**Hand-over after the visit: small indoor quadcopter**

The customer is a drone brand that sells online only. Its pilots fly round the living room wearing goggles, and they hit things. It wants a 65 mm quadcopter (motor to motor across the diagonal) with ducted propellers and a live digital picture. Volume is 20,000 a year.

What it has to do:

- Send a 720p digital picture on 5.8 GHz and take commands from a 2.4 GHz hand controller. Set-up is through a Micro-B USB lead.
- Fly on the cells that pilots already own: one-cell lithium sticks, 3.8 V, 300 mAh, 11.2 mm wide, 6.0 to 6.5 mm thick, 60 mm long, with an A30 plug. We ship without a cell. It must change by hand, with no loose strap to lose, and stay put in a crash.
- Weigh no more than 35 g in flight, and lift at least twice its own weight.
- Meet the figures on the shop page: 0.06 hours of hovering at 18 W, and 70,000 rpm at full throttle.
- Let the pilot set the camera anywhere from a gentle 15 degrees up to a fast 30, in steps if need be.
- Take an 8 N knock on any duct, or on the camera, without lasting harm.
- Fit the customer's carry case, 100 x 100 x 60 mm inside, ready to fly with the cell plugged in. The case is also the shipping protection.
- Take boards with the common 25.5 mm square hole pattern, which the customer stocks as spares.

Most returns today are crash damage. Owners should be able to replace whatever a crash breaks with a small screwdriver and no soldering.

We are a small-parts moulder with an electronics assembly line. One limit to remember: our presses can't fill polycarbonate walls under 1.0 mm.

## Design

**What sizes this aircraft**

I start with the loads. At 31 g, each rotor carries under 0.08 N in hover. An 8 N knock is 8 / 0.0313 = 256 m/s², or 26 times the aircraft's weight. So crashes size the structure, not thrust. The same knock pulls an 8 g cell with 0.008 x 256 = 2 N, which the cell holder must resist.

A 65 mm diagonal puts the rotors 46 mm apart, at 23 mm either way from the centre. The 25.5 mm board pattern then forces the layout. With the boards square to the nose, a mounting hole lies 14.5 mm from a rotor axis, inside any useful duct. Turned corner forward, the holes move to 18.0 mm from the centre on the two axes, in the gaps between the ducts. Both boards stand that way.

The boards also limit the propeller. I take 31 mm with three blades, in a 33 mm bore with a 0.9 mm wall, which leaves about 1 mm at the tips. A 40 mm propeller in the same kind of ring would reach to 10.6 mm from the centre along the diagonal, and the control board's edge is at 14.3. With the 31 mm propeller the board passes the ring walls by 0.8 mm, and the nearest ribs by 0.6.

The cell goes lowest, lengthwise under the boards. On top it would compete with the camera and the upright antenna.

**One frame, and why it is soft**

A stiff plate with four screwed-on guards is the obvious alternative. It adds joints exactly where walls are hit. I make rings, struts, motor pads, board posts and cell cradle as one moulding in PP. Polycarbonate is stronger, but the cradle's springs are 0.9 mm thick and our presses stop at 1.0. At 1.2 g/cm³ against 0.9 it would also turn a frame of about 2.9 g into 3.9.

Each motor pad hangs on three struts, and each strut forks into two branches. Six landings leave no stretch of ring longer than 70 degrees unsupported, where three plain struts would leave 120. The branches run up the outside of the ring as ribs.

At 20,000 a year I want a straight-pull mould without slides, and that shapes the cradle. It grips the cell with four bowed leaf springs, two below and two above, staggered along the cell so that steel can reach each one from the open side. They are 0.9 mm thick and close to 5.5 mm. A 6.5 mm cell bends each by 0.5, which as a clamped beam is 12 x 0.9 x 0.5 / 11.5² = 4.1% strain. I estimate about 8 N of hold on a 6.0 mm cell and 17 N on a 6.5. There is no end stop, so the pilot slides the cell to balance the aircraft. The push of a cell change goes through four hangers into the rings, and each ring has a gusset 12 mm wide there to spread it.

**Motors, propellers and current**

I buy 0702 outrunners of 28,000 rpm/V with 1 mm shafts. They give 0.34 mN·m per ampere: 1.0 mN·m lasting at 3 A and 1.4 peak at 4 A. Of the 18 W in hover, 5.3 go to the video board. The other 12.7 W are 3.2 W a motor. I estimate that 1.2 W of it turns the propeller, at about 40,000 rpm, so 0.29 mN·m. Torque and thrust both rise with the square of speed, so at an estimated 95 g of thrust the motor needs 0.29 x 95 / 31.3 = 0.88 mN·m. That is under its lasting 1.0, but the motor's own drag comes on top and has to be measured. The peak reaction is 1.4 / (3 x 3.3) = 0.14 N at each foot screw, which is nothing.

The shaft runs in two brass bushes. At 70,000 rpm its surface moves at 3.7 m/s, so bush life needs a test. The propellers are bought too, since their blades are well under 1.0 mm and in polycarbonate. They push onto the shaft. Neighbouring rotors turn opposite ways, so their torques cancel in hover.

Each motor plugs into a socket under the control board. Soldered leads would save 4 x 0.138 = 0.55 g, but then a burnt motor comes back as a return. I pay the half gram.

**Two boards that can be changed separately**

One board for everything would save a harness, but it would put the flight control and 5.3 W of video on the same 29 mm square, and one fault would scrap both. I use two. The lower has the controller, receiver and four motor drivers, rated 12 A each against the motors' 4. The upper has the video. A four-wire harness, soldered below and plugged above, joins them.

At each post a silicone bush lies under the control board and another on top of the video board, with a stiff PA6 sleeve between the boards. The bushes keep rotor vibration, up to 1,170 Hz, from the gyro. The USB socket faces down beside the cradle, and its plug pushes the lower board up. The sleeve passes that push to the upper board in compression, so it doesn't drag a bush out of its hole.

The bushes are compression moulded and the sleeves injection moulded. The receiver's antenna is a bent copper wire. The video antenna is bought and snaps on, and a small stamped brass bridge keeps its plug down. Soldered at both ends, the bridge would turn a broken antenna into a return, so it has a tab at one end and a screwed foot at the other. The screw is the same as a motor's, in a nut soldered under the video board, and its tip clears the motor pins below by 1.6 mm. I keep chips away from the foot and the nut.

**A camera that tilts without a hinge**

A pinned bracket with a clamp screw needs extra pieces, and a knock can turn it. My mount is a single PP moulding that bends. Legs 0.75 mm thick run to the front and side posts, and two rails run back from the top of the face to a tongue with four holes, 3.6 mm apart. The hole that takes the rear post's screw sets the tilt: 35, 26, 18 or 10 degrees. Its mould opens along the lens axis, with two slides for the rails.

The four screws that hold the mount also clamp the whole stack. The camera's board is screwed to two bosses, which set its depth and horizon.

**Assembly and repair**

The motors go on first, screwed from below, then four bushes. The control board goes on with its sockets, leads and wire antenna already soldered, and the motor plugs and sleeves follow. The harness is long enough to be plugged in before the video board comes down. Then come the upper bushes, the mount with its camera, four screws and the propellers. The cell slides in from the rear.

**Check against the brief**

- Mass, 35 g: met as drawn, at 31.3 g on the budget. That leaves 3.7 g for the changes below, whose mass has to be worked out. The populated boards are estimates, so I'll weigh the first build.
- Case, 100 x 100 x 60: met. The aircraft is 81 mm wide, about 88 long with the battery lead's loop, and 53.4 high to the antenna's tip. As shipping protection the case isn't proved: 100 - 81 = 19 mm of play calls for an insert, and then a drop test.
- Lift of twice the weight: to be tested. I estimate 80 to 95 g.
- 0.06 h at 18 W: to be tested, and tight. It takes 1.08 Wh of the cell's 1.14, so there is almost no reserve. Each gram that the changes below add costs about 1.5 x 12.7 / 31.3 = 0.6 W, so the test must be flown with all of them in. About 1.6 g uses up the reserve, and the pilot has to land before the cell is empty. So mass or the video's 5.3 W must come down, or the customer be asked for a shorter time.
- 70,000 rpm: to be tested with the cell held to 15 A, which leaves each motor (15 - 5.3 / 3.8) / 4 = 3.4 A.
- Camera, 15 to 30 degrees: the four steps span it, but 15 and 30 aren't among them. The tongue's holes must move to give both, unless the customer accepts 18 and 26. The bending is to be tested. At 10 degrees I estimate 6.1% strain at the side legs' roots, about all that PP bears. Left there, the mount takes some set, and the screw holds the angle. A last step at 15 would bend it less.
- 8 N on a duct: missed. Shared by both front ducts I estimate 19 MPa, but on one duct 39, against 33 for the PP. The frame is a wearing part, so it is sold as a spare. Its rings and struts must still be thickened until one duct stays under 30 MPa, a tenth below the limit because the 39 is an estimate, and an 8 N knock must then prove it.
- 8 N on the camera: to be tested. I estimate 2.6% strain from the side. The glass reaches 4.4 mm forward, so a 3.6 mm collar would leave 0.8 mm of it to be scratched. Mine is 4.6 mm long, and a flat wall meets it 4.6 - 4.4 = 0.2 mm before the glass, less the tolerances of camera and mount, which must still be added up. A sharp corner can still reach in. The collar must also stay out of the picture, which is still to be checked with the camera.
- Cell: hand change without a strap is met in layout. The hold is to be tested, at 8 N estimated against 2 N needed. PP relaxes, so a cell stored in the cradle will loosen it. The test must use a 6.0 mm cell after a 6.5 has been stored there, and if it slips the straps need more bow.
- Repair without solder: met for frame, motors, propellers, camera, mount and video antenna. Missed for the receiver antenna and for the battery, harness and camera leads, which are soldered to the boards. They need plugs or screw terminals there, and the room for these has to be worked out.
- Board pattern: met, with posts 25.5 / √2 = 18.0 mm from the centre. The outlines and sockets of the customer's stocked boards must still be checked against the room between the rings. Picture, control link and USB: to be tested. The video board can't be ordered until I have its chips' pin tables.

Two more trade-offs are mine. At the motors' 4 A peaks the cell would give 4 x 4 + 1.4 = 17 A through a 15 A plug, and the motor plugs are over their ratings as well. Even for seconds at a time that heats plugs beside a lithium cell, so the control board measures the cell's current with a shunt and holds it to 15 A. The motor plugs are the kind that such motors are sold with, and carry 0.29 / 0.34 = 0.9 A in hover, plus what the motor's drag takes. The board therefore also eases long bursts back toward hover, after a time that a heat test of these plugs has still to set. Both boards also rely on the propellers' draught for cooling, so the aircraft must not sit powered on a table for long. The video board lowers its transmit power while the motors stand, and switches itself off if its thermistor still reads too hot then, but never in flight, when the pilot steers by its picture.

The model below doesn't have the thicker rings and struts or the moved tilt holes yet, nor the plugs or terminals for the soldered leads and the receiver antenna. These must be settled before moulds and boards are ordered, and the shunt and the thermistor must be in the boards' layouts by then. No aircraft is released until the current limit, the burst limit with its heat test, and the heat cut-off work.

design.py (build123d, millimetres) builds the pieces and their assembly, and ends with product, the parts list, where each made piece names the folder of its shop programs. Its other words: bodies: what moves as one, the first standing still; joins: how the copies of a body hold; joints: a tree, each at 0 in the pose drawn; holds_by: the pair that keeps a setting, or hand, or load; cables: drawn only; order: each copy with the way it comes from, and how far; show: about six seconds of the product at work; flexes: a piece that bends as the hinge; yearly: how many are made in a year; spec: the ratings, loads, sizes and flows of such a product; drives: what moves each axis; balances: it walks, flies, swims or balances. Part 1 of 2:

FILE: design.py
"""65 mm ducted FPV quadcopter with a digital video link."""
from copy import deepcopy
from functools import cache
from math import cos, pi, radians, sin, sqrt, tan

from build123d import *

# Rotor layout; the nose points to -y, and left and right are as seen from the front
ARM = 23
CORNERS = (0, 90, 180, 270)  # turns from the front right duct to the others
DRAFT, LEAD_IN = 0.7, 0.3

# Ducts and bridges
RING_BORE, RING_WALL, RING_Z, RING_H = 33, 0.9, 10.7, 3.5
RING_R, RING_TOP = RING_BORE / 2, RING_Z + RING_H
BRIDGE_AT, BRIDGE_T, BRIDGE_ROOT = 26, 1, 0.8

# Motor pads on three forked struts
PAD_Z, PAD_T, PAD_R, PAD_LOBE_R, PAD_HOLE = 0.6, 1.1, 3.4, 1.6, 3
PAD_TOP = PAD_Z + PAD_T
FOOT_PCD, FOOT_SCREW, SCREW_HOLE = 6.6, 1.4, 1.6  # whoop motor foot, 3 x M1.4
STRUT_ANGLE, STEM_W, BRANCH_W, FORK_R, FORK_SPREAD, FORK_FILLET = -45, 1.9, 1.35, 11.3, 35, 1.8
BOWL_FLAT_R, RIB_R, RIB_TOP, STRUT_EDGE = 5, 17.8, 13.5, 0.3
BOWL_INSIDE = ((14.9, 4.4), 7.6)  # knee and bend radius of the struts' upper face
BOWL_OUTSIDE = ((15.8, 3.2), 8.3)

# Board posts
BOARD_HOLES = 25.5  # whoop board pattern
POST_AT = BOARD_HOLES / sqrt(2)
POST_D, POST_TOP, PILOT_D, PILOT_DEPTH, POST_CORE_D = 3, 18.4, 1.1, 4.4, 1.4
SEAT_D, SEAT_T, TIE_W, TIE_H, TIE_RISE_AT = 4.8, 1, 1.2, 2.7, 4

# Cradle for a 300 mAh stick cell
CELL_SLOT_W, CELL_SLOT_H, CRADLE_WALL, CRADLE_T, CRADLE_L = 11.5, 6.5, 1, 0.9, 22
CRADLE_W, CRADLE_TOP, CRADLE_WALL_L = CELL_SLOT_W + 2 * CRADLE_WALL, CELL_SLOT_H + 2 * CRADLE_T, CRADLE_L + 2
STRAP_W, STRAP_GAP, TOP_WINDOW, SHUT_OFF = 5, 0.8, 2, 4
STRAPS = ((CRADLE_L / 2 - STRAP_W, CRADLE_L / 2 - 0.15, 0, 1), (TOP_WINDOW / 2, CRADLE_L / 2 - STRAP_W - STRAP_GAP, CRADLE_TOP, -1))  # from y, to y, outer face, way to the cell
STRAP_BOW, STRAP_CREST, STRAP_RAMP = 0.5, 5, (0.7, 0.3)  # the straps are leaf springs, and close to 5.5: they hold a cell of 6.0 to 6.5 with 7 N or more
HANGER_AT, HANGER_T, HANGER_FOOT, HANGER_L, HANGER_RIB_AT = (6.25, -8.55), 1.05, 2.5, 6.4, 4.3
GUSSET_W, GUSSET_H = 12, 2.4  # under each ring, at its hanger
WELL_W, WELL_L, WELL_FLARE = 18.4, 19.4, 1.6

# Board stack; both boards stand corner forward
BOARD_TURN, BOARD_T, MOUNT_HOLE, MOUNT_SLOT, BOARD_FILLET = 45, 1, 3.8, 1.9, 0.8
FC_Z, FC_SIDE, FC_EAR_R = 11.4, 28.6, 3.1
VTX_Z, VTX_SIDE, VTX_EAR_R = 16.7, 29, 3.45
TAB_HOLES, TAB_PITCH, TAB_HOLE_D = 5, 0.9, 0.5  # the video board is broken out of its panel along these
DAMPER_D, DAMPER_BORE, DAMPER_SQUEEZE = 4.6, 2.75, 0.1
DAMPER_FLANGE = FC_Z - RING_Z + DAMPER_SQUEEZE
DAMPER_H = DAMPER_FLANGE + BOARD_T - 2 * DAMPER_SQUEEZE
SPACER_D, SPACER_BORE, SPACER_H, SPACER_DRAFT = 4.7, 3.2, VTX_Z - FC_Z - BOARD_T, 0.55

# Places on the control board, in its own axes
MOTOR_PIN_PITCH, MOTOR_PIN_HOLE = 1.25, 0.5
SOCKET_OUT, SOCKET_ALONG = 11.8, 3.2
MOTOR_SOCKETS = [(SOCKET_ALONG, -SOCKET_OUT, 0), (SOCKET_OUT, -SOCKET_ALONG, 90), (-SOCKET_ALONG, SOCKET_OUT, 180), (-SOCKET_OUT, SOCKET_ALONG, 270)]
USB_AT, USB_TURN, USB_LEG_SPAN, USB_LEG_HOLE = (9.7, -9.7), 45, 6, 0.8
RX_HOLE_AT, RX_HOLE_D = (-12.9, -5.4), 0.7
FC_HARNESS = {"VBAT": (-13, -3.4), "GND": (-13, -8.6), "TX": (-8.6, -13), "RX": (-7, -13)}
LEAD_HOLES, LEAD_HOLE_D = {"VBAT": (12.6, 7.8), "GND": (7.8, 12.6)}, 1

# Places on the video board, in its own axes
HARNESS_SOCKET_AT, HARNESS_SOCKET, HARNESS_PINS = (10.5, -4.6), (7.8, 3.6, 2.2, 4, 1.5), ("RX", "TX", "GND", "VBAT")  # underneath
CAMERA_PADS = {"3V3": (1.4, -12.8), "GND": (3, -12.8), "VIDEO": (4.6, -12.8)}
LINK_SOCKET_AT, LINK_SOCKET = (-4, -11.9), (7.5, 3.6, 2.4, 6, 1)  # length, depth, height, pins, pitch
UPDATE_SOCKET_AT, UPDATE_SOCKET = (12.8, -5.3), (7.2, 2.6, 1.7, 7, 0.8)
UFL_AT, UFL_D, UFL_H, UFL_MATED = (0.6, 12), 2, 1.25, 2.4  # U.FL with its plug for 1.13 cable: 2.4 high, 2.5 at most
RETAINER_SPAN, RETAINER_W, RETAINER_H, RETAINER_T = 5.4, 2.6, UFL_MATED + 0.2, 0.3
RETAINER_TAB, RETAINER_TAIL, RETAINER_HOLE = 0.7, 0.5, 0.9
RETAINER_SCREW_AT, NUT_D, NUT_H = -4.4, 2.6, 1  # the screw's place from the plug's axis, and its nut under the board

# Camera mount; its own z is the lens axis, from the back of its face
TILT, TILT_LEAST = 35, 10
CAMERA_AT = Location((0, -5.6, 29.7), (90 - TILT, 0, 0))
MOUNT_T, FACE_W, FACE_FOOT, FLANK_DRAFT, FLARE_FROM, FLARE_R = 0.9, 13.8, -10.6, 6, -4.6, 8.5
LENS_D, COLLAR_D, COLLAR_LIP_D, COLLAR_H = 10, 12.4, 11.4, 4.6  # the collar stands 0.2 ahead of the glass
LENS_PLAY = 0.15
BOSSES, BOSS_D, BOSS_PILOT = ((-5.4, 4.8), (5.4, -4.8)), 2.8, 5.8  # two corners of the camera's board are screwed to them
SHOULDER, HORN_IN, HORN_OUT, HORN_TOP = 5.4, 2.3, 4.2, 8.6
BAR_LOW, BAR_TOP, NOTCH_X, NOTCH_TOP, NOTCH_W = 7, 8.3, 3.65, -7.5, 1.1
LEG_T, LEG_ROOT, LEG_KNEE, LEG_TIP = 0.75, -7, -16.5, -21.7
FOOT_TOP = POST_TOP + LEG_T
LEG_WIDTHS = ((3.05, -8), (2.9, -13.6), (2.2, -18), (1.7, LEG_TIP))  # half width at each y
LEG_SLOT_W, LEG_SLOT_END = 1.9, -12.7
SIDE_LEG_TOP, SIDE_KNEES, SIDE_FOOT_R, LEG_BEND_R = 21.5, (9.8, 15.4), 2, 3
SIDE_LEG_OUTER = ((7, -12.2), (9.7, -11.9), (12.3, -8.5), (14.9, -4.4), (POST_AT + 0.7, -1.9))
SIDE_LEG_INNER = ((POST_AT - 0.7, 1.9), (13.4, -0.9), (10.6, -4.5), (8.5, -7.3), (5.5, -9.4))
SIDE_SLOTS, SIDE_SLOT_L, SIDE_SLOT_W = ((10.4, -8.7, 20), (13.5, -7.3, 19)), 2, 0.55
FLANK_EDGE = ((SHOULDER + 1, -0.7), (0, -0.6), (-4, -0.3), (-6.6, -0.25), (-7.9, -1), (-8.4, -2.7))  # height, depth

# Rear stay of the mount: the hole of its foot that takes the rear screw sets the tilt
STAY_W, STAY_T, STAY_TOE, STAY_HEEL = 1.3, 1.2, 1.8, 1.6
STAY_TOP, TILT_HOLES, TILT_PITCH = POST_TOP + STAY_T, 4, 3.6
STAY_BACK = ((9.85, -7), (9.35, -15), (9.5, -24))  # height and depth of the rails' upper edge
STAY_BELLY = ((6.2, -0.3), (7.4, -1.3), (8.1, -3.6), (8.6, -7), (8.2, -15), (8.45, -24))  # lower edge: it clears the camera's board, and spreads the bending

# Propeller 1208, a catalogue part: 31 mm, 0.8 inch pitch, three blades
PROP_D, PROP_PITCH, BLADES, PROP_Z = 31, 20.3, 3, 10
HUB_D, HUB_H, PROP_BORE, PROP_RIBS_D, PROP_RIB_R = 5.7, 4.2, 1.02, 0.95, 0.15
BLADE_MID, BLADE_CAMBER, BLADE_EDGE = 1.95, 0.05, 0.06  # camber as a share of the chord
BLADE = ((2, 0.9, -0.8, 0.9), (4, 2.2, -1.9, 0.75), (6, 3.2, -2.7, 0.62), (8.5, 3.3, -3.1, 0.52), (11, 2.9, -3.2, 0.45),
         (13, 2.2, -3, 0.38), (14.5, 1.1, -2.6, 0.28), (15.35, -0.3, -1.8, 0.16))  # radius, leading and trailing edge, thickness
AEROFOIL = ((0.03, 0.45), (0.12, 0.82), (0.3, 1), (0.55, 0.82), (0.8, 0.45))  # shares of the chord from the nose, and of the thickness
ROTOR_ANGLES = (232, 235, 185, 228)

# Motor 0702, from the underside of its base
SHAFT_D, SHAFT_L, SHAFT_Z = 1, 14, -1.5
BASE_T, LUG_R, TUBE_D, TUBE_H, BUSH_D, BUSH_L = 1, 1.15, 2.4, 5.1, 1.8, 1.3
STATOR_D, STATOR_H, STATOR_Z, SLOTS, TOOTH_W, POLES = 7, 2, 2.9, 9, 0.55, 12
AIR_GAP, BELL_D, BELL_WALL, BELL_Z, CAP_Z, CAP_T = 0.15, 9.5, 0.35, 2.6, 5.6, 0.75
TERMINAL_Z, TERMINAL_T, TERMINAL_REACH, WINDOWS, WINDOW_EDGE = 2, 0.3, 5.9, 5, 0.2

# Camera, in the mount's axes
CAMERA_W, CAMERA_L, CAMERA_BACK, SENSOR_Z, SENSOR_T = 14, 13, -8.6, -6.2, 0.8
CAMERA_SOCKET_AT, CAMERA_SOCKET = (-1.5, -3), (4.6, 2.6, 1.6, 3, 1)
LENS_FRONT, GLASS_D, GLASS_SEAT = 3.9, 7.6, 2.8

# Screws and sockets
SCREW_HEAD_D, SCREW_HEAD_H, MOTOR_SCREW_L, STACK_SCREW_L = 2.5, 0.55, 2.5, 4
SOCKET_H, SOCKET_FLOOR, MOTOR_PLUG_END, MOTOR_PIN_D, SIDE_PLUG_HEAD = 4.2, 1, 5.3, 0.4, 1.2

# Cell and its plug; the aircraft is sold without a cell
CELL_W, CELL_H, CELL_L, CELL_HEAD_L, CELL_NOSE = 11.2, 6.4, 52, 8, -24
CELL_Z, CELL_END = CRADLE_TOP / 2, CELL_NOSE + CELL_L + CELL_HEAD_L
PLUG_W, PLUG_H, PLUG_L, PLUG_IN, PLUG_GRIP = 6.4, 3.2, 8, 4, 0.04
POLE_PITCH, POLE_D, POLE_SLEEVE_D = 3, 1, 1.7

# Antennas
RX_WIRE, RX_BEND = 0.4, 1.5
RX_PATH = ((0, 0, -1), (0, 0, 3.6), (-4, 0, 4.8), (-5.3, 0, 10), (-3.6, 0, 20.4), (-3.9, 0, 27.1))
COAX_D, COAX_Z, COAX_BEND, MAST_AT = 1.1, 1.75, 3.3, (9.1, -3.5)
COAX_RUN = ((0, 0, COAX_Z), (4.2, -4.2, COAX_Z), (MAST_AT[0], -5.6, COAX_Z), (*MAST_AT, 7.6))  # ahead of the stay's tongue at its foremost
SLEEVE_D, SLEEVE_Z, SLEEVE_TOP, TIP_D, TIP_TOP = 1.8, 9.2, 21.8, 0.8, 35.7

# Wires and their ways
PHASE_WIRE, HARNESS_WIRE, CAMERA_WIRE, LEAD_WIRE = 0.65, 1.1, 0.7, 1.4
MOTOR_LEAD_WAY = ((15.8, 15.8, 5), (13.6, 13.2, 5.4), (11.6, 11, 4))
CAMERA_LEAD_WAY = (((-1.5, -3.7, 19.35), (1, 0, 0)), ((-1.5, -5.6, 19.2), (0.9, 0.1, 0.1)), ((-0.4, -7.7, 19.9), (0.6, 0.6, 0.3)),
                   ((2.3, -8, 20.5), (0, 0.6, 0.7)), ((6.6, -5.3, 19.4), (0.6, 0.9, 0.4)))  # the middle wire, and the step to its neighbour
HARNESS_Z, HARNESS_WAY = 2.2, {"VBAT": ((-10.2, -3.4), (-5.5, -0.6), (0, -1.2)), "GND": ((-10.6, -7.2), (-5.6, -3.6), (0, -3.4)),
                               "TX": ((-7.6, -10.2), (-4.4, -6.6), (0.2, -5.4)), "RX": ((-5.2, -10.8), (-2.4, -8.4), (1, -7.2))}  # in the boards' axes
LEAD_WAY = ((3.6, 19.5, 15.2), (1.6, 26.5, 15.4), (0.9, 36, 13.6), (1, 42, 12.4))

MIN_Z = (Align.CENTER, Align.CENTER, Align.MIN)
MAX_Z = (Align.CENTER, Align.CENTER, Align.MAX)


def polar(radius, angle):
    return Vector(radius * cos(radians(angle)), radius * sin(radians(angle)))


def bar(start, end, width):
    """A round-ended strip in the sketch that is being drawn."""
    start, end = Vector(start), Vector(end)
    with BuildSketch(mode=Mode.PRIVATE) as strip:
        SlotCenterPoint((start + end) / 2, end, width)
    return strip.sketch


def hanging(plan, depth, top=RING_Z, draft=DRAFT):
    """A plan drawn at the height top, extruded downward with draft."""
    with BuildPart(mode=Mode.PRIVATE) as part:
        extrude(plan.sketch, amount=depth, taper=draft)
        mirror(about=Plane.XY.offset(top), mode=Mode.REPLACE)
    return part.part


def drafted_box(width, length, z0, z1, grow_x, grow_y):
    """A rectangle at z0 whose sides move out by grow_x and grow_y on the way to z1."""
    with BuildPart(mode=Mode.PRIVATE) as part:
        for plane, half, grow, mode in ((Plane.XZ, width / 2, grow_x, Mode.ADD), (Plane.YZ, length / 2, grow_y, Mode.INTERSECT)):
            with BuildSketch(plane):
                Polygon((-half, z0), (half, z0), (half + grow, z1), (-half - grow, z1), align=None)
            extrude(amount=width + length, both=True, mode=mode)
    return part.part


def ribbed_bore(bore, tips, length, ribs, rib_r):
    """The room for a shaft that is pressed in from below, over ramped ribs that narrow it to the diameter tips."""
    proud = (bore - tips) / 2
    with BuildPart(mode=Mode.PRIVATE) as rib:
        with BuildSketch(Plane.XZ):
            Polygon((0, 0), (rib_r - 1.2 * proud, 0), (rib_r, 5 * proud), (rib_r, length), (0, length), align=None)
        revolve()
    with BuildPart(mode=Mode.PRIVATE) as room:
        Cylinder(bore / 2, length, align=MIN_Z)
        with PolarLocations(tips / 2 + rib_r, ribs, 180 / ribs):
            add(rib.part, mode=Mode.SUBTRACT)
    return room.part


DUCT_AT = Location((ARM, -ARM, 0))
DUCTS = [Rot(0, 0, turn) * DUCT_AT for turn in CORNERS]
POSTS = [Rot(0, 0, turn) * Pos(0, -POST_AT) for turn in CORNERS]
CAMERA_JACK = Pos(*CAMERA_SOCKET_AT, SENSOR_Z - SENSOR_T) * Rot(0, 180, 0)


# ---------------------------------------------------------------- frame

@cache
def bowl():
    """The room of one duct, above its struts."""
    knee, bend = BOWL_INSIDE
    with BuildPart() as room:
        with BuildSketch(Plane.XZ):
            with BuildLine():
                Polyline((RING_R, RING_Z), (0, RING_Z), (0, PAD_TOP), (BOWL_FLAT_R, PAD_TOP))
                FilletPolyline((BOWL_FLAT_R, PAD_TOP), knee, (RING_R, RING_Z), radius=bend)
            make_face()
        revolve()
    return room.part


@cache
def well():
    """The room over the cradle, for the parts under the control board."""
    return drafted_box(WELL_W, WELL_L, CRADLE_TOP, RING_Z, 0.4, WELL_FLARE)


def tongue(y0, y1, z0, z1, width=CELL_SLOT_W):
    """One stretch of the cradle or its tunnel, drafted from z0 toward z1; its ends lean more, for the mould's halves meet there."""
    narrow, short = (-abs(z1 - z0) * tan(radians(angle)) for angle in (DRAFT, SHUT_OFF))
    return Pos(0, (y0 + y1) / 2) * drafted_box(width + 0.1, y1 - y0, z0, z1, narrow, short)


def end_tongues():
    """The tunnel's stretches over the two lower straps."""
    inner, outer = STRAPS[1][1] + 0.05, CRADLE_WALL_L / 2
    return [tongue(inner, outer, CRADLE_TOP, 0), tongue(-outer, -inner, CRADLE_TOP, 0)]


def strap(start, end, z, way):
    """A leaf spring across the cradle, from its outer face at z; it is bowed toward the cell, and both edges have a lead-in."""
    half, (run, rise) = CELL_SLOT_W / 2, STRAP_RAMP
    bow = [(-half - 0.3, 0), (-half + 0.3, 0), (-STRAP_CREST / 2, STRAP_BOW), (STRAP_CREST / 2, STRAP_BOW), (half - 0.3, 0), (half + 0.3, 0)]
    crest, lean = CRADLE_T + STRAP_BOW, 0.05
    with BuildPart(mode=Mode.PRIVATE) as part:
        with BuildSketch(Plane.XZ):
            Polygon(*[(x, z + way * h) for x, h in bow], *[(x, z + way * (h + CRADLE_T)) for x, h in bow[::-1]], align=None)
        extrude(amount=CRADLE_L, both=True)
        with BuildSketch(Plane.YZ):
            edge = ((start, 0), (end, 0), (end - lean, crest - rise), (end - run, crest), (start + run, crest), (start + lean, crest - rise))
            Polygon(*[(y, z + way * h) for y, h in edge], align=None)
        extrude(amount=CRADLE_W, both=True, mode=Mode.INTERSECT)
    return part.part


@cache
def duct():
    """Ring, three forked struts and motor pad, about the rotor's axis."""
    knee, bend = BOWL_OUTSIDE
    lean = RING_H * tan(radians(DRAFT))
    fork, end = Vector(FORK_R, 0), polar(RING_R + RING_WALL, FORK_SPREAD)
    way = (end - fork).normalized()
    half, tip = Vector(way.Y, -way.X) * BRANCH_W / 2, end + way * 2
    armpit = fork - half + way * ((STEM_W / 2 + half.Y) / way.Y)
    crotch = fork + half - way * (half.Y / way.Y)
    side = [Vector(0, STEM_W / 2), armpit, tip - half, tip + half]
    with BuildSketch() as strut:
        Polygon(*[(p.X, -p.Y) for p in side], (crotch.X, 0), *[(p.X, p.Y) for p in side[::-1]], align=None)
        fillet([v for v in strut.vertices() if 1 < v.X and abs(v.Y) < STEM_W], FORK_FILLET)
    with BuildPart() as struts:
        with BuildSketch(Plane.XZ):
            with BuildLine():
                Polyline((RIB_R, RING_Z), (0, RING_Z), (0, PAD_Z))
                FilletPolyline((0, PAD_Z), (BOWL_FLAT_R + 0.5, PAD_Z), knee, (RIB_R, RING_Z), radius=bend)
            make_face()
        revolve()
        with BuildSketch(Plane.XY.offset(RING_Z), mode=Mode.PRIVATE) as plan:
            Circle(PAD_R)
            with PolarLocations(FOOT_PCD / 2, 3, STRUT_ANGLE):
                Circle(PAD_LOBE_R)
            with PolarLocations(0, 3, STRUT_ANGLE):
                add(strut.sketch)
            fillet([v for v in plan.vertices() if Vector(v.X, v.Y).length < BOWL_FLAT_R + 1], 0.8)
        add(hanging(plan, RING_Z), mode=Mode.INTERSECT)
        underside = [f for f in struts.faces() if f.normal_at().Z < -0.05]
        rim = [e for f in underside for e in f.edges() if sum(e in g.edges() for g in underside) == 1]
        fillet([e for e in rim if Vector(e.center().X, e.center().Y).length < FORK_R], STRUT_EDGE)
        add(bowl(), mode=Mode.SUBTRACT)
    with BuildPart() as part:
        add(struts.part)
        # each branch runs up the ring's outside as a rib
        with BuildSketch(Plane.XZ):
            Polygon((RING_R + 0.4, RING_Z), (RIB_R, RING_Z), (RIB_R - 0.15, RIB_TOP - 0.4), (RING_R + 0.4, RIB_TOP + 0.3), align=None)
        ribs = revolve(mode=Mode.PRIVATE)
        add(ribs & extrude(plan.sketch, amount=RING_H, taper=DRAFT, mode=Mode.PRIVATE))
        with BuildSketch(Plane.XZ) as wall:
            Polygon((RING_R, RING_Z), (RING_R + RING_WALL, RING_Z), (RING_R + RING_WALL - lean, RING_TOP), (RING_R + lean, RING_TOP), align=None)
            fillet(wall.vertices().group_by(Axis.Y)[-1], 0.25)
        revolve()
        with Locations((0, 0, PAD_TOP)):
            Hole(PAD_HOLE / 2, PAD_T)
            with PolarLocations(FOOT_PCD / 2, 3, STRUT_ANGLE):
                Hole(SCREW_HOLE / 2, PAD_T)
    return part.part


@cache
def link():
    """Bridge and board post between the two front ducts."""
    with BuildPart() as part:
        with BuildSketch(Plane.XY.offset(RING_Z)) as plan:
            with Locations((0, -BRIDGE_AT)):
                Rectangle(ARM, BRIDGE_T)
            with Locations((ARM, -ARM), (-ARM, -ARM)):
                Circle(RING_R + RING_WALL - 0.15)
            fillet([v for v in plan.vertices() if abs(v.X) < ARM / 2], BRIDGE_ROOT)
            with Locations((ARM, -ARM), (-ARM, -ARM)):
                Circle(RING_R + 0.3, mode=Mode.SUBTRACT)
            with Locations((0, -BRIDGE_AT)):
                Rectangle(ARM, 4, mode=Mode.INTERSECT)
        extrude(amount=RING_H - 0.05, taper=DRAFT)
        # a tie runs from the post's seat to the nearest branch on each side
        seat = Vector(0, -POST_AT)
        for side in (1, -1):
            end = Vector(ARM, -ARM) + polar(RING_R + 0.3, STRUT_ANGLE - 120 - FORK_SPREAD)
            way = Vector(side * end.X, end.Y) - seat
            with BuildSketch(Plane.XY.offset(RING_Z), mode=Mode.PRIVATE) as tie:
                add(bar(seat, seat + way * 0.96, TIE_W))
            add(hanging(tie, TIE_H))
            with BuildSketch(Plane(seat, x_dir=way, z_dir=way.cross(Axis.Z.direction))):
                Polygon((TIE_RISE_AT, RING_Z), (way.length, RING_Z), (way.length, RIB_TOP - 0.5), align=None)
            extrude(amount=TIE_W / 2 - 0.1, both=True)
        tip = POST_D / 2 - (POST_TOP - RING_Z) * tan(radians(DRAFT))
        with BuildSketch(Plane((0, -POST_AT), x_dir=(0, 1, 0), z_dir=(1, 0, 0))):
            Polygon((0, RING_Z - TIE_H), (POST_D / 2 - 0.1, RING_Z - TIE_H), (POST_D / 2, RING_Z - SEAT_T), (SEAT_D / 2 - 0.1, RING_Z - SEAT_T), (SEAT_D / 2, RING_Z),
                    (POST_D / 2, RING_Z), (tip, POST_TOP - LEAD_IN), (tip - 0.15, POST_TOP), (0, POST_TOP), align=None)
        revolve(axis=Axis(seat, (0, 0, 1)))
        with Locations((0, -POST_AT, POST_TOP)):
            Cone(PILOT_D / 2 - 0.02, PILOT_D / 2 + 0.02, PILOT_DEPTH, align=MAX_Z, mode=Mode.SUBTRACT)
        add(post_core(), mode=Mode.SUBTRACT)
    return part.part


@cache
def post_core():
    """The front post is cored from below, up to its pilot hole."""
    with BuildPart() as pin:
        with BuildSketch(Plane.XY.offset(RING_Z - TIE_H)), Locations((0, -POST_AT)):
            Circle(POST_CORE_D / 2)
        extrude(amount=POST_TOP - PILOT_DEPTH - RING_Z + TIE_H, taper=DRAFT)
    return pin.part


def gusset(start, way):
    """The ring's wall runs down on both sides of a hanger, and takes the push of the cell from it"""
    with BuildPart(mode=Mode.PRIVATE) as part:
        with BuildSketch(Plane.XY.offset(RING_Z), mode=Mode.PRIVATE) as plan, Locations(DUCT_AT):
            Circle(RING_R + RING_WALL)
        add(hanging(plan, GUSSET_H))
        with BuildSketch(Plane(start, x_dir=Axis.Z.direction.cross(way), z_dir=way)):
            Polygon((-GUSSET_W / 2, RING_Z), (0, RING_Z - GUSSET_H), (GUSSET_W / 2, RING_Z), align=None)
        extrude(amount=2 * HANGER_L, mode=Mode.INTERSECT)
    return part.part


@cache
def cradle():
    """Two walls, two sprung straps under the cell and two over it, hung from the four rings."""
    start, way = Vector(HANGER_AT), polar(1, -45)
    with BuildPart() as hanger:
        with BuildSketch(Plane.XY.offset(RING_Z), mode=Mode.PRIVATE) as plan:
            add(bar(start, start + way * HANGER_L, HANGER_T))
        add(hanging(plan, RING_Z))
        with BuildSketch(Plane(start, x_dir=way, z_dir=way.cross(Axis.Z.direction))):
            Polygon((-1, HANGER_FOOT - 1), (HANGER_L + 1, RING_Z - 1), (HANGER_L + 1, RING_Z), (-1, RING_Z), align=None)
        extrude(amount=2, both=True, mode=Mode.INTERSECT)
        add(gusset(start, way))
        add([well(), DUCT_AT * bowl()], mode=Mode.SUBTRACT)
        with BuildSketch(Plane.XY.offset(RING_Z)):
            add(bar(start + way * (HANGER_RIB_AT + 0.6), start + way * (HANGER_RIB_AT + 0.9), HANGER_T - 0.1))
        extrude(amount=RIB_TOP - RING_Z, taper=DRAFT)
    with BuildPart() as part:
        add(tongue(-CRADLE_WALL_L / 2, CRADLE_WALL_L / 2, CRADLE_TOP, 0, CRADLE_W))
        fillet(part.edges().filter_by(Axis.Y).group_by(Axis.Z)[0], 0.5)
        add(hanger.part)
        add(mirror(hanger.part, Plane.YZ, mode=Mode.PRIVATE))
        add(mirror(hanger.part, Plane.XZ, mode=Mode.PRIVATE))
        add(hanger.part.rotate(Axis.Z, 180))
        middle = CRADLE_L / 2 - STRAP_W - 0.05
        add([*end_tongues(), tongue(-middle, middle, 0, CRADLE_TOP)], mode=Mode.SUBTRACT)
        for start, end, z, way in STRAPS:
            add([strap(start, end, z, way), strap(-end, -start, z, way)])
    return part.part


@cache
def make_frame():
    with BuildPart() as part:
        for turn in CORNERS:
            add([(Rot(0, 0, turn) * DUCT_AT) * deepcopy(duct()), Rot(0, 0, turn) * deepcopy(link())])
        add(cradle())
    return part.part


# ---------------------------------------------------------------- camera mount

# Plan, side and front of the aircraft, in the mount's axes
DECK, SIDE, FRONT = (Plane(CAMERA_AT.inverse() * plane.location) for plane in (Plane.XY, Plane.YZ, Plane.XZ))


def on_face(height, depth=MOUNT_T):
    """Side view of a point on the front of the mount's face, or behind it."""
    point = (CAMERA_AT * Pos(0, height, depth)).position
    return Vector(point.Y, point.Z)


def tilt_holes():
    return [(0, POST_AT + k * TILT_PITCH) for k in range(TILT_HOLES)]


def screw_eye():
    """A foot's hole; its square sides let the mould's steel meet on a slope."""
    with BuildSketch(mode=Mode.PRIVATE) as eye:
        RectangleRounded(SCREW_HOLE, SCREW_HOLE + 0.1, 0.45)
    return eye.sketch


@cache
def under_front_leg(drop):
    """All that lies under the front leg's upper face, lowered by drop."""
    knee, root = Vector(LEG_KNEE, FOOT_TOP), on_face(LEG_ROOT)
    way = (root - knee).normalized()
    lean = drop * (1 - way.X) / way.Y
    knee, root = knee + Vector(lean, -drop), root + Vector(way.Y, -way.X) * drop
    with BuildPart() as part:
        with BuildSketch(SIDE):
            with BuildLine():
                FilletPolyline((LEG_TIP - 2, knee.Y), knee, root, radius=LEG_BEND_R + drop)
                Polyline(root, (root.X + 20, root.Y - 20 * tan(radians(TILT))), (root.X + 20, -30), (LEG_TIP - 2, -30), (LEG_TIP - 2, knee.Y))
            make_face()
        extrude(amount=FACE_W / 2, both=True)
    return part.part


@cache
def under_side_legs(drop):
    """All that lies under the side legs' upper faces, lowered by drop."""
    half = [(SIDE_KNEES[0], SIDE_LEG_TOP - drop), (SIDE_KNEES[1], FOOT_TOP - drop), (30, FOOT_TOP - drop)]
    with BuildPart() as part:
        with BuildSketch(FRONT.offset(13)):
            with BuildLine():
                FilletPolyline(*[(-x, z) for x, z in half[::-1]], *half, radius=LEG_BEND_R)
                Polyline(half[-1], (30, -30), (-30, -30), (-30, FOOT_TOP - drop))
            make_face()
        extrude(amount=-25)
    return part.part


@cache
def under_face(inset, front):
    """The wedge between the mount's flanks, up to front along the lens axis."""
    lean = tan(radians(FLANK_DRAFT))
    side = FACE_W / 2 - inset + (MOUNT_T - front) * lean
    radius, foot = FLARE_R + inset, FACE_FOOT - 0.6
    flare = Vector(side + radius - sqrt(radius ** 2 - (FLARE_FROM - foot) ** 2), foot)
    with BuildPart() as part:
        with BuildSketch(Plane.XY.offset(front)):
            with BuildLine():
                TangentArc((side, FLARE_FROM), flare, tangent=(0, -1))
                Polyline(flare, (-4, foot), (-4, 20), (side, 20), (side, FLARE_FROM))
            make_face()
        extrude(amount=20, dir=(lean, 0, -1))
        mirror(about=Plane.YZ)
    return part.part


@cache
def face_draft():
    """The face thickens toward its top, to free the slide that forms its back."""
    rise = HORN_TOP + 1 - NOTCH_TOP
    with BuildPart() as part:
        with BuildSketch(Plane.YZ):
            Polygon((NOTCH_TOP, 0), (NOTCH_TOP + rise, -rise * tan(radians(DRAFT))), (NOTCH_TOP + rise, 0), align=None)
        extrude(amount=FACE_W / 2 - 0.4, both=True)
    return part.part


@cache
def legs():
    """Front leg and both side legs; they bend as the camera is tilted."""
    with BuildPart() as side:
        with BuildSketch(DECK):
            with BuildLine():
                Spline(*SIDE_LEG_OUTER)
                ThreePointArc(SIDE_LEG_OUTER[-1], (POST_AT + SIDE_FOOT_R, 0.4), SIDE_LEG_INNER[0])
                Spline(*SIDE_LEG_INNER)
                Line(SIDE_LEG_INNER[-1], SIDE_LEG_OUTER[0])
            make_face()
            with Locations((POST_AT, 0)):
                add(screw_eye(), mode=Mode.SUBTRACT)
        extrude(amount=30, dir=DECK.z_dir)
        add(under_side_legs(0), mode=Mode.INTERSECT)
        add(under_side_legs(LEG_T), mode=Mode.SUBTRACT)
        with BuildSketch():
            for x, y, angle in SIDE_SLOTS:
                with Locations((x, y)):
                    SlotOverall(SIDE_SLOT_L, SIDE_SLOT_W, rotation=angle)
        extrude(amount=-15, mode=Mode.SUBTRACT)
    with BuildPart() as part:
        with BuildSketch(DECK) as plan:
            Polygon(*[(-x, y) for x, y in LEG_WIDTHS], *LEG_WIDTHS[::-1], align=None)
            fillet([v for v in plan.vertices() if v.Y < LEG_TIP + 0.1], 1.2)
            fillet([v for v in plan.vertices() if -POST_AT < v.Y < LEG_WIDTHS[0][1] - 1], 12)
            with Locations((0, -POST_AT)):
                add(screw_eye(), mode=Mode.SUBTRACT)
        extrude(amount=30, dir=DECK.z_dir)
        add(under_front_leg(0), mode=Mode.INTERSECT)
        add(under_front_leg(LEG_T), mode=Mode.SUBTRACT)
        add([side.part, mirror(side.part, Plane.YZ, mode=Mode.PRIVATE)])
        add(under_face(MOUNT_T, 0), mode=Mode.SUBTRACT)
    return part.part


@cache
def channel(half):
    """A slab along the lens axis, half wide at the top of the horns and drafted toward their foot."""
    with BuildPart() as part:
        with BuildSketch(Plane.XY.offset(MOUNT_T)), Locations((0, HORN_TOP)):
            Trapezoid(2 * half + 20 * tan(radians(DRAFT)), 20, 90 - DRAFT, rotation=180)
        extrude(amount=-45)
    return part.part


@cache
def between_rails():
    with BuildPart() as room:
        with BuildSketch(SIDE):
            Polygon(on_face(2.5), on_face(20), (40, STAY_TOP), (POST_AT - STAY_TOE - 1, STAY_TOP), align=None)
        extrude(amount=FACE_W, both=True)
        add(channel(HORN_IN), mode=Mode.INTERSECT)
    return room.part


def stay_back():
    """Side view of the rails' upper edge, from the horns to the end of the foot."""
    return [on_face(HORN_TOP, 0.3), *[on_face(*point) for point in STAY_BACK], Vector(tilt_holes()[-1][1] + STAY_TOE, STAY_TOP)]


@cache
def stay():
    """Two rails run from the horns over the camera, either side of the antenna, to the far end of a tongue with a row of holes."""
    back = stay_back()
    toe, tail = POST_AT - STAY_TOE, back[-1].X
    belly = [*[on_face(*point) for point in STAY_BELLY], Vector(tail - STAY_HEEL, POST_TOP)]
    with BuildPart() as tongue:
        with BuildSketch(DECK.offset(POST_TOP)) as plan:
            with Locations((0, toe)):
                Rectangle(2 * HORN_IN + 0.2, tail - toe, align=(Align.CENTER, Align.MIN))
            fillet(plan.vertices().group_by(Axis.Y)[0], HORN_IN - 0.1)
            with Locations(*tilt_holes()):
                add(screw_eye(), mode=Mode.SUBTRACT)
        extrude(amount=STAY_T)
        add(channel(HORN_IN), mode=Mode.INTERSECT)
    with BuildPart() as part:
        with BuildSketch(SIDE):
            with BuildLine():
                Spline(*back)
                Polyline(back[-1], (tail, POST_TOP), belly[-1])
                Spline(*belly[::-1])
                Polyline(belly[0], on_face(STAY_BELLY[0][0], 0.3), back[0])
            make_face()
        extrude(amount=FACE_W, both=True)
        add(channel(HORN_IN + STAY_W), mode=Mode.INTERSECT)
        add(channel(HORN_IN), mode=Mode.SUBTRACT)
        add(tongue.part)
    return part.part


@cache
def make_camera_mount():
    wide, notch_in, notch_out = FACE_W, NOTCH_X - NOTCH_W / 2, NOTCH_X + NOTCH_W / 2
    with BuildPart() as part:
        add(under_face(0, MOUNT_T))
        fillet([e for e in part.edges().group_by(Axis.Z)[-1] if abs(e.center().X) > FACE_W / 2 - 0.1], 0.7)
        add([under_face(MOUNT_T, 0), under_side_legs(LEG_T)], mode=Mode.SUBTRACT)
        add(face_draft())
        # the flanks are shallow, so that the face bends with the legs, and sweep round into the side legs
        with BuildSketch(Plane.YZ):
            with BuildLine():
                Spline(*FLANK_EDGE)
                Polyline(FLANK_EDGE[-1], (FACE_FOOT, FLANK_EDGE[-1][1]), (FACE_FOOT, 2), (HORN_TOP + 1, 2), (HORN_TOP + 1, FLANK_EDGE[0][1]), FLANK_EDGE[0])
            make_face()
        extrude(amount=wide, both=True, mode=Mode.INTERSECT)
        with BuildSketch(Plane.XY.offset(2)) as face:
            with BuildLine():
                RadiusArc((0, BAR_TOP), (HORN_IN, BAR_TOP - 0.25), 10)
                Polyline((HORN_IN, BAR_TOP - 0.25), (HORN_IN, HORN_TOP), (HORN_OUT - 0.4, HORN_TOP), (HORN_OUT + 0.3, BAR_LOW + 0.2),
                         (FACE_W / 2 + 0.6, SHOULDER - 0.4), (wide, SHOULDER - 0.4), (wide, FACE_FOOT), (notch_out + 2.6, FACE_FOOT))
                TangentArc((notch_out + 2.6, FACE_FOOT), (notch_out, NOTCH_TOP - NOTCH_W / 2), tangent=(-1, 0))
                ThreePointArc((notch_out, NOTCH_TOP - NOTCH_W / 2), (NOTCH_X, NOTCH_TOP), (notch_in, NOTCH_TOP - NOTCH_W / 2))
                Polyline((notch_in, NOTCH_TOP - NOTCH_W / 2), (0, NOTCH_TOP - NOTCH_W / 2), (0, BAR_TOP))
            make_face()
            mirror(about=Plane.YZ)
            with Locations((0, BAR_LOW - 1)):
                RectangleRounded(2 * HORN_IN - 0.2, 2, 0.3, mode=Mode.SUBTRACT)
            Circle(COLLAR_D / 2)
        extrude(amount=-12, mode=Mode.INTERSECT)
        add(stay())
        add(legs())
        with BuildSketch(Plane.XY.offset(-2)):
            with BuildLine():
                top, end = NOTCH_TOP - LEG_SLOT_W / 2, LEG_SLOT_END + 0.7
                Line((LEG_SLOT_W / 2, top), (0.7, end))
                ThreePointArc((0.7, end), (0, LEG_SLOT_END), (-0.7, end))
                Line((-0.7, end), (-LEG_SLOT_W / 2, top))
                ThreePointArc((-LEG_SLOT_W / 2, top), (0, NOTCH_TOP), (LEG_SLOT_W / 2, top))
            make_face()
        extrude(amount=8, mode=Mode.SUBTRACT)
        with BuildSketch(Plane.XZ) as collar:
            Polygon((0, 0), (COLLAR_D / 2, 0), (COLLAR_D / 2, MOUNT_T), (COLLAR_LIP_D / 2, COLLAR_H), (0, COLLAR_H), align=None)
            fillet(collar.vertices().group_by(Axis.Y)[-1].sort_by(Axis.X)[-1], 0.3)
        revolve()
        # the collar's bore, with a lead-in for the lens
        with BuildSketch(Plane.XZ):
            r = (LENS_D + LENS_PLAY) / 2
            Polygon((0, -0.5), (r + LEAD_IN + 0.3, -0.5), (r, LEAD_IN - 0.2), (r + COLLAR_H * tan(radians(DRAFT)), COLLAR_H), (0, COLLAR_H), align=None)
        revolve(mode=Mode.SUBTRACT)
        # the bosses set the camera's depth and its horizon
        with Locations(*BOSSES):
            Cone(BOSS_D / 2 + SENSOR_Z * tan(radians(DRAFT)), BOSS_D / 2, -SENSOR_Z, align=MAX_Z)
            with Locations((0, 0, SENSOR_Z)):
                Cone(PILOT_D / 2 + 0.02, PILOT_D / 2 - 0.04, BOSS_PILOT, align=MIN_Z, mode=Mode.SUBTRACT)
                Cone(FOOT_SCREW / 2 + 0.05, FOOT_SCREW / 2 - 0.25, LEAD_IN, align=MIN_Z, mode=Mode.SUBTRACT)
    return part.part


# ---------------------------------------------------------------- propellers, bought

def blade_rise(radius, across):
    """Height of the pitch surface over the hub's underside."""
    return BLADE_MID + across * PROP_PITCH / (2 * pi * radius)


@cache
def make_propeller_ccw():
    with BuildPart() as blade:
        for radius, lead, trail, thick in BLADE:
            nose, tail = (Vector(across, blade_rise(radius, across)) for across in (lead, trail))
            chord, up = tail - nose, Vector(tail.Y - nose.Y, nose.X - tail.X)
            back, face = ([nose + chord * at + up * (4 * BLADE_CAMBER * at * (1 - at)) + up.normalized() * (side * share * thick / 2)
                           for at, share in (*AEROFOIL, (1, BLADE_EDGE / thick))] for side in (1, -1))
            with BuildSketch(Plane.YZ.offset(radius)):
                with BuildLine():
                    Spline(*back[::-1], nose, *face)
                    Line(face[-1], back[-1])
                make_face()
        loft()
    with BuildPart() as part:
        Cylinder(HUB_D / 2, HUB_H, align=MIN_Z)
        fillet(part.edges().filter_by(GeomType.CIRCLE), 0.2)
        with PolarLocations(0, BLADES):
            add(blade.part)
        add(prop_bore(), mode=Mode.SUBTRACT)
    return part.part


@cache
def prop_bore():
    """Three narrow ribs grip the 1 mm motor shaft and carry the torque; the bore between them is clear"""
    with BuildPart() as room:
        add(ribbed_bore(PROP_BORE, PROP_RIBS_D, HUB_H, BLADES, PROP_RIB_R))
        Cone(SHAFT_D / 2 + 0.3, SHAFT_D / 2 - 0.1, 0.4, align=MIN_Z)
    return room.part


@cache
def make_propeller_cw():
    with BuildPart() as part:
        add(make_propeller_ccw())
        mirror(about=Plane.XZ, mode=Mode.REPLACE)
    return part.part


# ---------------------------------------------------------------- board stack

@cache
def make_damper():
    """A flanged bush, tight on its post and in the board's ear; one lies under the stack and one on top, and the camera mount presses them."""
    bore, neck = DAMPER_BORE / 2, (MOUNT_HOLE + DAMPER_SQUEEZE) / 2
    with BuildPart() as part:
        with BuildSketch(Plane.XZ) as section:
            Polygon((bore, LEAD_IN), (bore + 0.2, 0), (DAMPER_D / 2, 0), (DAMPER_D / 2, DAMPER_FLANGE), (neck, DAMPER_FLANGE),
                    (neck, DAMPER_H - LEAD_IN), (neck - 0.2, DAMPER_H), (bore, DAMPER_H), align=None)
            fillet(section.vertices().group_by(Axis.X)[-1].sort_by(Axis.Y)[0], 0.2)
        revolve()
    return part.part


@cache
def make_spacer():
    """A stiff sleeve between the boards, clear of the post; it hands the push of a USB plug on to the video board."""
    lean = SPACER_H * tan(radians(SPACER_DRAFT))
    with BuildPart() as part:
        with BuildSketch(Plane.XZ):
            Polygon((SPACER_BORE / 2 + lean, 0), (SPACER_D / 2, 0), (SPACER_D / 2 - lean, SPACER_H), (SPACER_BORE / 2, SPACER_H), align=None)
        revolve()
    return part.part


def board_outline(side, ear):
    """A square with four slotted ears for the dampers."""
    with BuildSketch(mode=Mode.PRIVATE) as plan:
        Rectangle(side, side)
        with GridLocations(BOARD_HOLES, BOARD_HOLES, 2, 2):
            Circle(ear)
        fillet(plan.vertices().filter_by(lambda v: min(abs(v.X), abs(v.Y)) < BOARD_HOLES / 2 - 1), BOARD_FILLET)
        with PolarLocations(POST_AT, 4, 45):
            Circle(MOUNT_HOLE / 2, mode=Mode.SUBTRACT)
            Rectangle(2 * ear, MOUNT_SLOT, align=(Align.MIN, Align.CENTER), mode=Mode.SUBTRACT)
    return plan.sketch


def motor_pins():
    return [(Pos(x, y) * Rot(0, 0, turn) * Pos(k * MOTOR_PIN_PITCH, 0)).position for x, y, turn in MOTOR_SOCKETS for k in (-1, 0, 1)]


def usb_legs():
    return [(Pos(*USB_AT) * Rot(0, 0, USB_TURN) * Pos(side * USB_LEG_SPAN / 2, 0)).position for side in (-1, 1)]


@cache
def make_control_board():
    with BuildPart() as part:
        with BuildSketch():
            add(board_outline(FC_SIDE, FC_EAR_R))
            for places, d in ((motor_pins(), MOTOR_PIN_HOLE), (usb_legs(), USB_LEG_HOLE), (LEAD_HOLES.values(), LEAD_HOLE_D), ([RX_HOLE_AT], RX_HOLE_D)):
                with Locations(*places):
                    Circle(d / 2, mode=Mode.SUBTRACT)
        extrude(amount=BOARD_T)
    return part.part


def video_outline():
    with BuildSketch(mode=Mode.PRIVATE) as plan:
        add(board_outline(VTX_SIDE, VTX_EAR_R))
        with PolarLocations(VTX_SIDE / 2, 4), GridLocations(0, TAB_PITCH, 1, TAB_HOLES):
            Circle(TAB_HOLE_D / 2, mode=Mode.SUBTRACT)
    return plan.sketch


@cache
def make_video_board():
    with BuildPart() as part:
        with BuildSketch():
            add(video_outline())
            for x, d in (((RETAINER_SPAN - RETAINER_T) / 2, RETAINER_HOLE), (RETAINER_SCREW_AT, SCREW_HOLE)):
                with Locations((UFL_AT[0] + x, UFL_AT[1])):
                    Circle(d / 2, mode=Mode.SUBTRACT)
        extrude(amount=BOARD_T)
    return part.part


@cache
def make_antenna_retainer():
    """A bridge over the antenna's plug: one end has a tab in the video board, the other a foot that is screwed to it."""
    half, t, top = RETAINER_SPAN / 2, RETAINER_T, RETAINER_H + RETAINER_T
    end = RETAINER_SCREW_AT - RETAINER_W / 2
    outer = ((-half, top), (half, top), (t - half, 0))
    inner = ((t - half, RETAINER_H), (half - t, RETAINER_H), (-half, t))
    with BuildPart() as part:
        with BuildSketch(Plane.XZ) as section:
            Polygon((end, 0), outer[2], inner[0], inner[1], (half - t, -4), (half, -4), outer[1], outer[0], inner[2], (end, t), align=None)
            for bends, radius in ((outer, 2 * t), (inner, t)):
                fillet([v for v in section.vertices() if any((Vector(v.X, v.Y) - Vector(bend)).length < 0.01 for bend in bends)], radius)
        extrude(amount=RETAINER_W / 2, both=True)
        with BuildSketch(Plane.YZ):
            Rectangle(RETAINER_W, 4, align=(Align.CENTER, Align.MIN))
            Rectangle(RETAINER_TAB, BOARD_T + RETAINER_TAIL, align=(Align.CENTER, Align.MAX))
        extrude(amount=2 * RETAINER_SPAN, both=True, mode=Mode.INTERSECT)
        with Locations((RETAINER_SCREW_AT, 0, 0)):
            Hole(SCREW_HOLE / 2)
    return part.part


@cache
def make_retainer_nut():
    """A round nut, soldered under the video board."""
    with BuildPart() as part:
        Cylinder(NUT_D / 2, NUT_H, align=MAX_Z)
        Hole(FOOT_SCREW / 2)
    return part.part


@cache
def make_receiver_antenna():
    """Quarter wave at 2.4 GHz."""
    with BuildPart() as part:
        with BuildLine() as path:
            FilletPolyline(*RX_PATH, radius=RX_BEND)
        with BuildSketch(Plane.XY.offset(RX_PATH[0][2])):
            Circle(RX_WIRE / 2)
        sweep(path=path.wire())
    return part.part


# ---------------------------------------------------------------- motor, bought

@cache
def make_motor_base():
    with BuildPart() as part:
        with BuildSketch() as plan:
            Circle(2.3)
            with PolarLocations(0, 3, STRUT_ANGLE):
                add(bar((0, 0), (FOOT_PCD / 2, 0), 2 * LUG_R))
            fillet(plan.vertices().filter_by(lambda v: Vector(v.X, v.Y).length < 2.4), 1.5)
            with PolarLocations(FOOT_PCD / 2, 3, STRUT_ANGLE):
                Circle(FOOT_SCREW / 2, mode=Mode.SUBTRACT)
        extrude(amount=BASE_T)
        Cylinder(TUBE_D / 2 + 0.4, TERMINAL_Z, align=MIN_Z)
        Cylinder(TUBE_D / 2, TUBE_H, align=MIN_Z)
        Hole(BUSH_D / 2)
    return part.part


@cache
def make_motor_bush():
    with BuildPart() as part:
        Cylinder(BUSH_D / 2, BUSH_L, align=MIN_Z)
        Hole(SHAFT_D / 2 + 0.015)
    return part.part


@cache
def make_motor_terminal():
    """The phases and their star point end here; the leads leave toward the stack."""
    with BuildPart() as part:
        with BuildSketch(Plane.XY.offset(TERMINAL_Z)):
            Circle(STATOR_D / 2)
            with PolarLocations(TERMINAL_REACH / 2, 1, STRUT_ANGLE + 180):
                RectangleRounded(TERMINAL_REACH, 3.2, 0.4)
            Circle(TUBE_D / 2, mode=Mode.SUBTRACT)
        extrude(amount=TERMINAL_T)
    return part.part


@cache
def make_motor_stator():
    with BuildPart() as part:
        with BuildSketch(Plane.XY.offset(STATOR_Z)):
            Circle(STATOR_D / 2)
            Circle(STATOR_D / 2 - 0.3, mode=Mode.SUBTRACT)
            with PolarLocations(STATOR_D / 2, SLOTS, 180 / SLOTS):
                Rectangle(1, 0.6, mode=Mode.SUBTRACT)
            with PolarLocations(STATOR_D / 4, SLOTS):
                Rectangle(STATOR_D / 2 - 0.3, TOOTH_W)
            Circle(TUBE_D / 2 + 0.4)
            Circle(TUBE_D / 2, mode=Mode.SUBTRACT)
        extrude(amount=STATOR_H)
    return part.part


@cache
def make_motor_winding():
    """Nine coils and the ring of wire that links them."""
    inner, outer = TUBE_D / 2 + 0.45, STATOR_D / 2 - 0.42
    with BuildPart() as coil:
        for radius, build in ((inner, 0.28), (outer, 0.5)):
            with BuildSketch(Plane.YZ.offset(radius)), Locations((0, STATOR_Z + STATOR_H / 2)):
                RectangleRounded(TOOTH_W + 2 * build, STATOR_H + 2 * build, build + 0.1)
        loft()
        with Locations((0, 0, STATOR_Z)):
            Box(STATOR_D, TOOTH_W, STATOR_H, align=MIN_Z, mode=Mode.SUBTRACT)
    with BuildPart() as part:
        with PolarLocations(0, SLOTS):
            add(coil.part)
        with BuildSketch(Plane.XY.offset(TERMINAL_Z + TERMINAL_T)):
            Circle(inner + 0.6)
            Circle(inner + 0.2, mode=Mode.SUBTRACT)
        extrude(amount=0.45)
    return part.part

@cache
def make_motor_cap():
    top, boss = CAP_Z + CAP_T, PROP_Z - PAD_TOP
    with BuildPart() as part:
        with BuildSketch(Plane.XZ):
            Polygon((SHAFT_D / 2, TUBE_H + 0.05), (1.1, TUBE_H + 0.05), (1.1, CAP_Z + 0.6), (BELL_D / 2 - BELL_WALL - 0.5, CAP_Z + 0.2),
                    (BELL_D / 2 - BELL_WALL - 0.5, CAP_Z - 0.4), (BELL_D / 2 - BELL_WALL, CAP_Z - 0.4), (BELL_D / 2 - BELL_WALL, CAP_Z), (BELL_D / 2, CAP_Z),
                    (BELL_D / 2, top - 0.3), (BELL_D / 2 - 0.3, top), (1.5, top + 0.45), (1.3, top + 0.7), (1.3, boss), (SHAFT_D / 2, boss), align=None)
        revolve()
        with BuildSketch(mode=Mode.PRIVATE) as window:
            Polygon((1.75, -0.4), (4.6, -1.75), (4.6, 1.75), (1.75, 0.4), align=None)
            Circle(BELL_D / 2 - 0.9, mode=Mode.INTERSECT)
            fillet(window.vertices(), 0.4)
        with BuildSketch(Plane.XY.offset(CAP_Z)), PolarLocations(0, WINDOWS, 30):
            add(window.sketch)
        extrude(amount=2, mode=Mode.SUBTRACT)
        crown = part.faces().filter_by(GeomType.CONE).filter_by(lambda face: face.normal_at().Z > 0.9).sort_by(SortBy.AREA)[-1]
        chamfer([edge for rim in crown.wires() if rim.bounding_box().center().cross(Axis.Z.direction).length > 1 for edge in rim.edges()], WINDOW_EDGE)
    return part.part


@cache
def make_motor_ring():
    with BuildPart() as part:
        with Locations((0, 0, BELL_Z)):
            Cylinder(BELL_D / 2, CAP_Z - BELL_Z, align=MIN_Z)
        Hole(BELL_D / 2 - BELL_WALL)
    return part.part


@cache
def make_motor_magnet():
    bore = STATOR_D / 2 + AIR_GAP
    with BuildPart() as part:
        with BuildSketch(Plane.XY.offset(STATOR_Z - 0.2)):
            Circle(BELL_D / 2 - BELL_WALL)
            Circle(bore, mode=Mode.SUBTRACT)
            with PolarLocations(bore, POLES):
                Rectangle(1, 0.3, mode=Mode.SUBTRACT)
        extrude(amount=STATOR_H + 0.5)
    return part.part


@cache
def make_motor_shaft():
    with BuildPart() as part:
        with Locations((0, 0, SHAFT_Z)):
            Cylinder(SHAFT_D / 2, SHAFT_L, align=MIN_Z)
        chamfer(part.edges().filter_by(GeomType.CIRCLE), 0.1)
    return part.part


@cache
def make_motor_retainer():
    with BuildPart() as part:
        with Locations((0, 0, -0.05)):
            Cylinder(1.1, 0.7, align=MAX_Z)
        Hole(SHAFT_D / 2)
    return part.part


# ---------------------------------------------------------------- camera, bought

@cache
def make_camera_lens():
    with BuildPart() as part:
        with BuildSketch(Plane.XZ):
            Polygon((1.6, -4), (3.5, -4), (3.5, -0.4), (LENS_D / 2 - 0.3, 0.2), (LENS_D / 2, 0.5), (LENS_D / 2, LENS_FRONT - 0.2), (LENS_D / 2 - 0.2, LENS_FRONT),
                    (GLASS_D / 2 + 0.3, LENS_FRONT), (GLASS_D / 2, LENS_FRONT - 0.2), (GLASS_D / 2, GLASS_SEAT), (2.6, GLASS_SEAT), (1.8, 1.6), (0.8, 1.2), (0.8, -1), align=None)
        revolve()
    return part.part


@cache
def make_camera_glass():
    with BuildPart() as part:
        with BuildSketch(Plane.XZ):
            with BuildLine():
                TangentArc((0, CAMERA_BACK + CAMERA_L), (GLASS_D / 2, LENS_FRONT - 0.3), tangent=(1, 0))
                Polyline((GLASS_D / 2, LENS_FRONT - 0.3), (GLASS_D / 2, GLASS_SEAT), (0, GLASS_SEAT), (0, CAMERA_BACK + CAMERA_L))
            make_face()
        revolve()
    return part.part


@cache
def make_camera_holder():
    with BuildPart() as part:
        with BuildSketch(Plane.XY.offset(SENSOR_Z)):
            RectangleRounded(8.8, 8.8, 1.5)
            SlotOverall(CAMERA_W - 0.4, 2.8, rotation=45)
        extrude(amount=2.6)
        with Locations((0, 0, SENSOR_Z)):
            Cylinder(4.3, 5.4, align=MIN_Z)
            Box(7.2, 7.2, 1.8, align=MIN_Z, mode=Mode.SUBTRACT)
        Hole(3.5)
    return part.part


@cache
def make_camera_board():
    """Image sensor in front, encoder and lead socket behind, and a screw hole in two corners."""
    with BuildPart() as part:
        with BuildSketch(Plane.XY.offset(SENSOR_Z)):
            RectangleRounded(CAMERA_W, CAMERA_W, 1)
            with Locations(*BOSSES):
                Circle(SCREW_HOLE / 2, mode=Mode.SUBTRACT)
        extrude(amount=-SENSOR_T)
        with Locations((0, 0, SENSOR_Z)):
            Box(6.4, 5.4, 0.7, align=MIN_Z)
        with Locations((0, 2.2, SENSOR_Z - SENSOR_T)):
            Box(6, 6, 0.8, align=MAX_Z)
        with Locations(CAMERA_JACK):
            add(make_side_socket(*CAMERA_SOCKET))
    return part.part


# ---------------------------------------------------------------- other bought parts

@cache
def make_screw(length):
    """1.4 mm pan head with a cross recess."""
    with BuildPart() as part:
        Cylinder(SCREW_HEAD_D / 2, SCREW_HEAD_H, align=MIN_Z)
        fillet(part.edges().sort_by(Axis.Z)[-1], 0.3)
        Cylinder(FOOT_SCREW / 2, length, align=MAX_Z)
        chamfer(part.edges().sort_by(Axis.Z)[0], 0.15)
        for plane in (Plane.XZ, Plane.YZ):
            with BuildSketch(plane):
                Polygon((-0.8, SCREW_HEAD_H), (-0.25, -0.15), (0.25, -0.15), (0.8, SCREW_HEAD_H), align=None)
            extrude(amount=0.17, both=True, mode=Mode.SUBTRACT)
    return part.part


@cache
def make_motor_socket():
    """Molex PicoBlade 53047-0310."""
    with BuildPart() as part:
        with Locations((0, 0.45)):
            Box(5.5, 3.2, SOCKET_H, align=MIN_Z)
            with Locations((0, 0, SOCKET_FLOOR)):
                Box(4.3, 2.3, SOCKET_H, align=MIN_Z, mode=Mode.SUBTRACT)
        with Locations((0, 2, 2)):
            Box(2.4, 1, SOCKET_H, align=MIN_Z, mode=Mode.SUBTRACT)
        with GridLocations(MOTOR_PIN_PITCH, 0, 3, 1):
            Hole((MOTOR_PIN_D - PLUG_GRIP / 2) / 2)
    return part.part


@cache
def make_motor_pin():
    with BuildPart() as part:
        with Locations((0, 0, -2.5)):
            Cylinder(MOTOR_PIN_D / 2, 5.6, align=MIN_Z)
    return part.part


@cache
def make_motor_plug():
    """Molex PicoBlade 51021-0300."""
    with BuildPart() as part:
        with Locations((0, 0.45, SOCKET_FLOOR)):
            Box(4.3 + PLUG_GRIP, 2.3 + PLUG_GRIP, MOTOR_PLUG_END - SOCKET_FLOOR, align=MIN_Z)
        with Locations((0, 0.45, MOTOR_PLUG_END)):
            Box(5.5, 3.2, 0.8, align=MAX_Z)
        with Locations((0, 1.8, 2.6)):
            Box(2, 0.4, 2, align=MIN_Z)
        with GridLocations(MOTOR_PIN_PITCH, 0, 3, 1):
            Hole(MOTOR_PIN_D / 2)
    return part.part


@cache
def make_usb_socket():
    """USB Micro-B, upright: 6.9 x 1.85 inside."""
    with BuildPart() as part:
        for grow, z, mode in ((0.3, 0, Mode.ADD), (0, 1.4, Mode.SUBTRACT)):
            with BuildSketch(Plane.XY.offset(z)) as mouth:
                Rectangle(6.9 + 2 * grow, 1.85 + 2 * grow)
                chamfer(mouth.vertices().group_by(Axis.Y)[0], 0.75)
            extrude(amount=5 - z, mode=mode)
        with Locations((0, 0.3)):
            Box(5, 0.6, 4.2, align=MIN_Z)
        with GridLocations(USB_LEG_SPAN, 0, 2, 1):
            Box(0.3, 0.6, BOARD_T + 0.2, align=MAX_Z)
    return part.part


@cache
def make_side_socket(length, depth, height, pins, pitch):
    """A wire socket that lies on its board, mouth toward -y."""
    with BuildPart() as part:
        Box(length, depth, height, align=MIN_Z)
        with Locations((0, -0.8, height * 0.5)):
            Box(length - 1.2, depth, height - 0.9, mode=Mode.SUBTRACT)
        with Locations((0, 0.3, height * 0.4)), GridLocations(pitch, 0, pins, 1):
            Box(0.2, depth - 0.8, 0.35)
        with Locations((0, depth / 2)), GridLocations(pitch, 0, pins, 1):
            Box(0.3, 1.2, 0.3, align=MIN_Z)
    return part.part
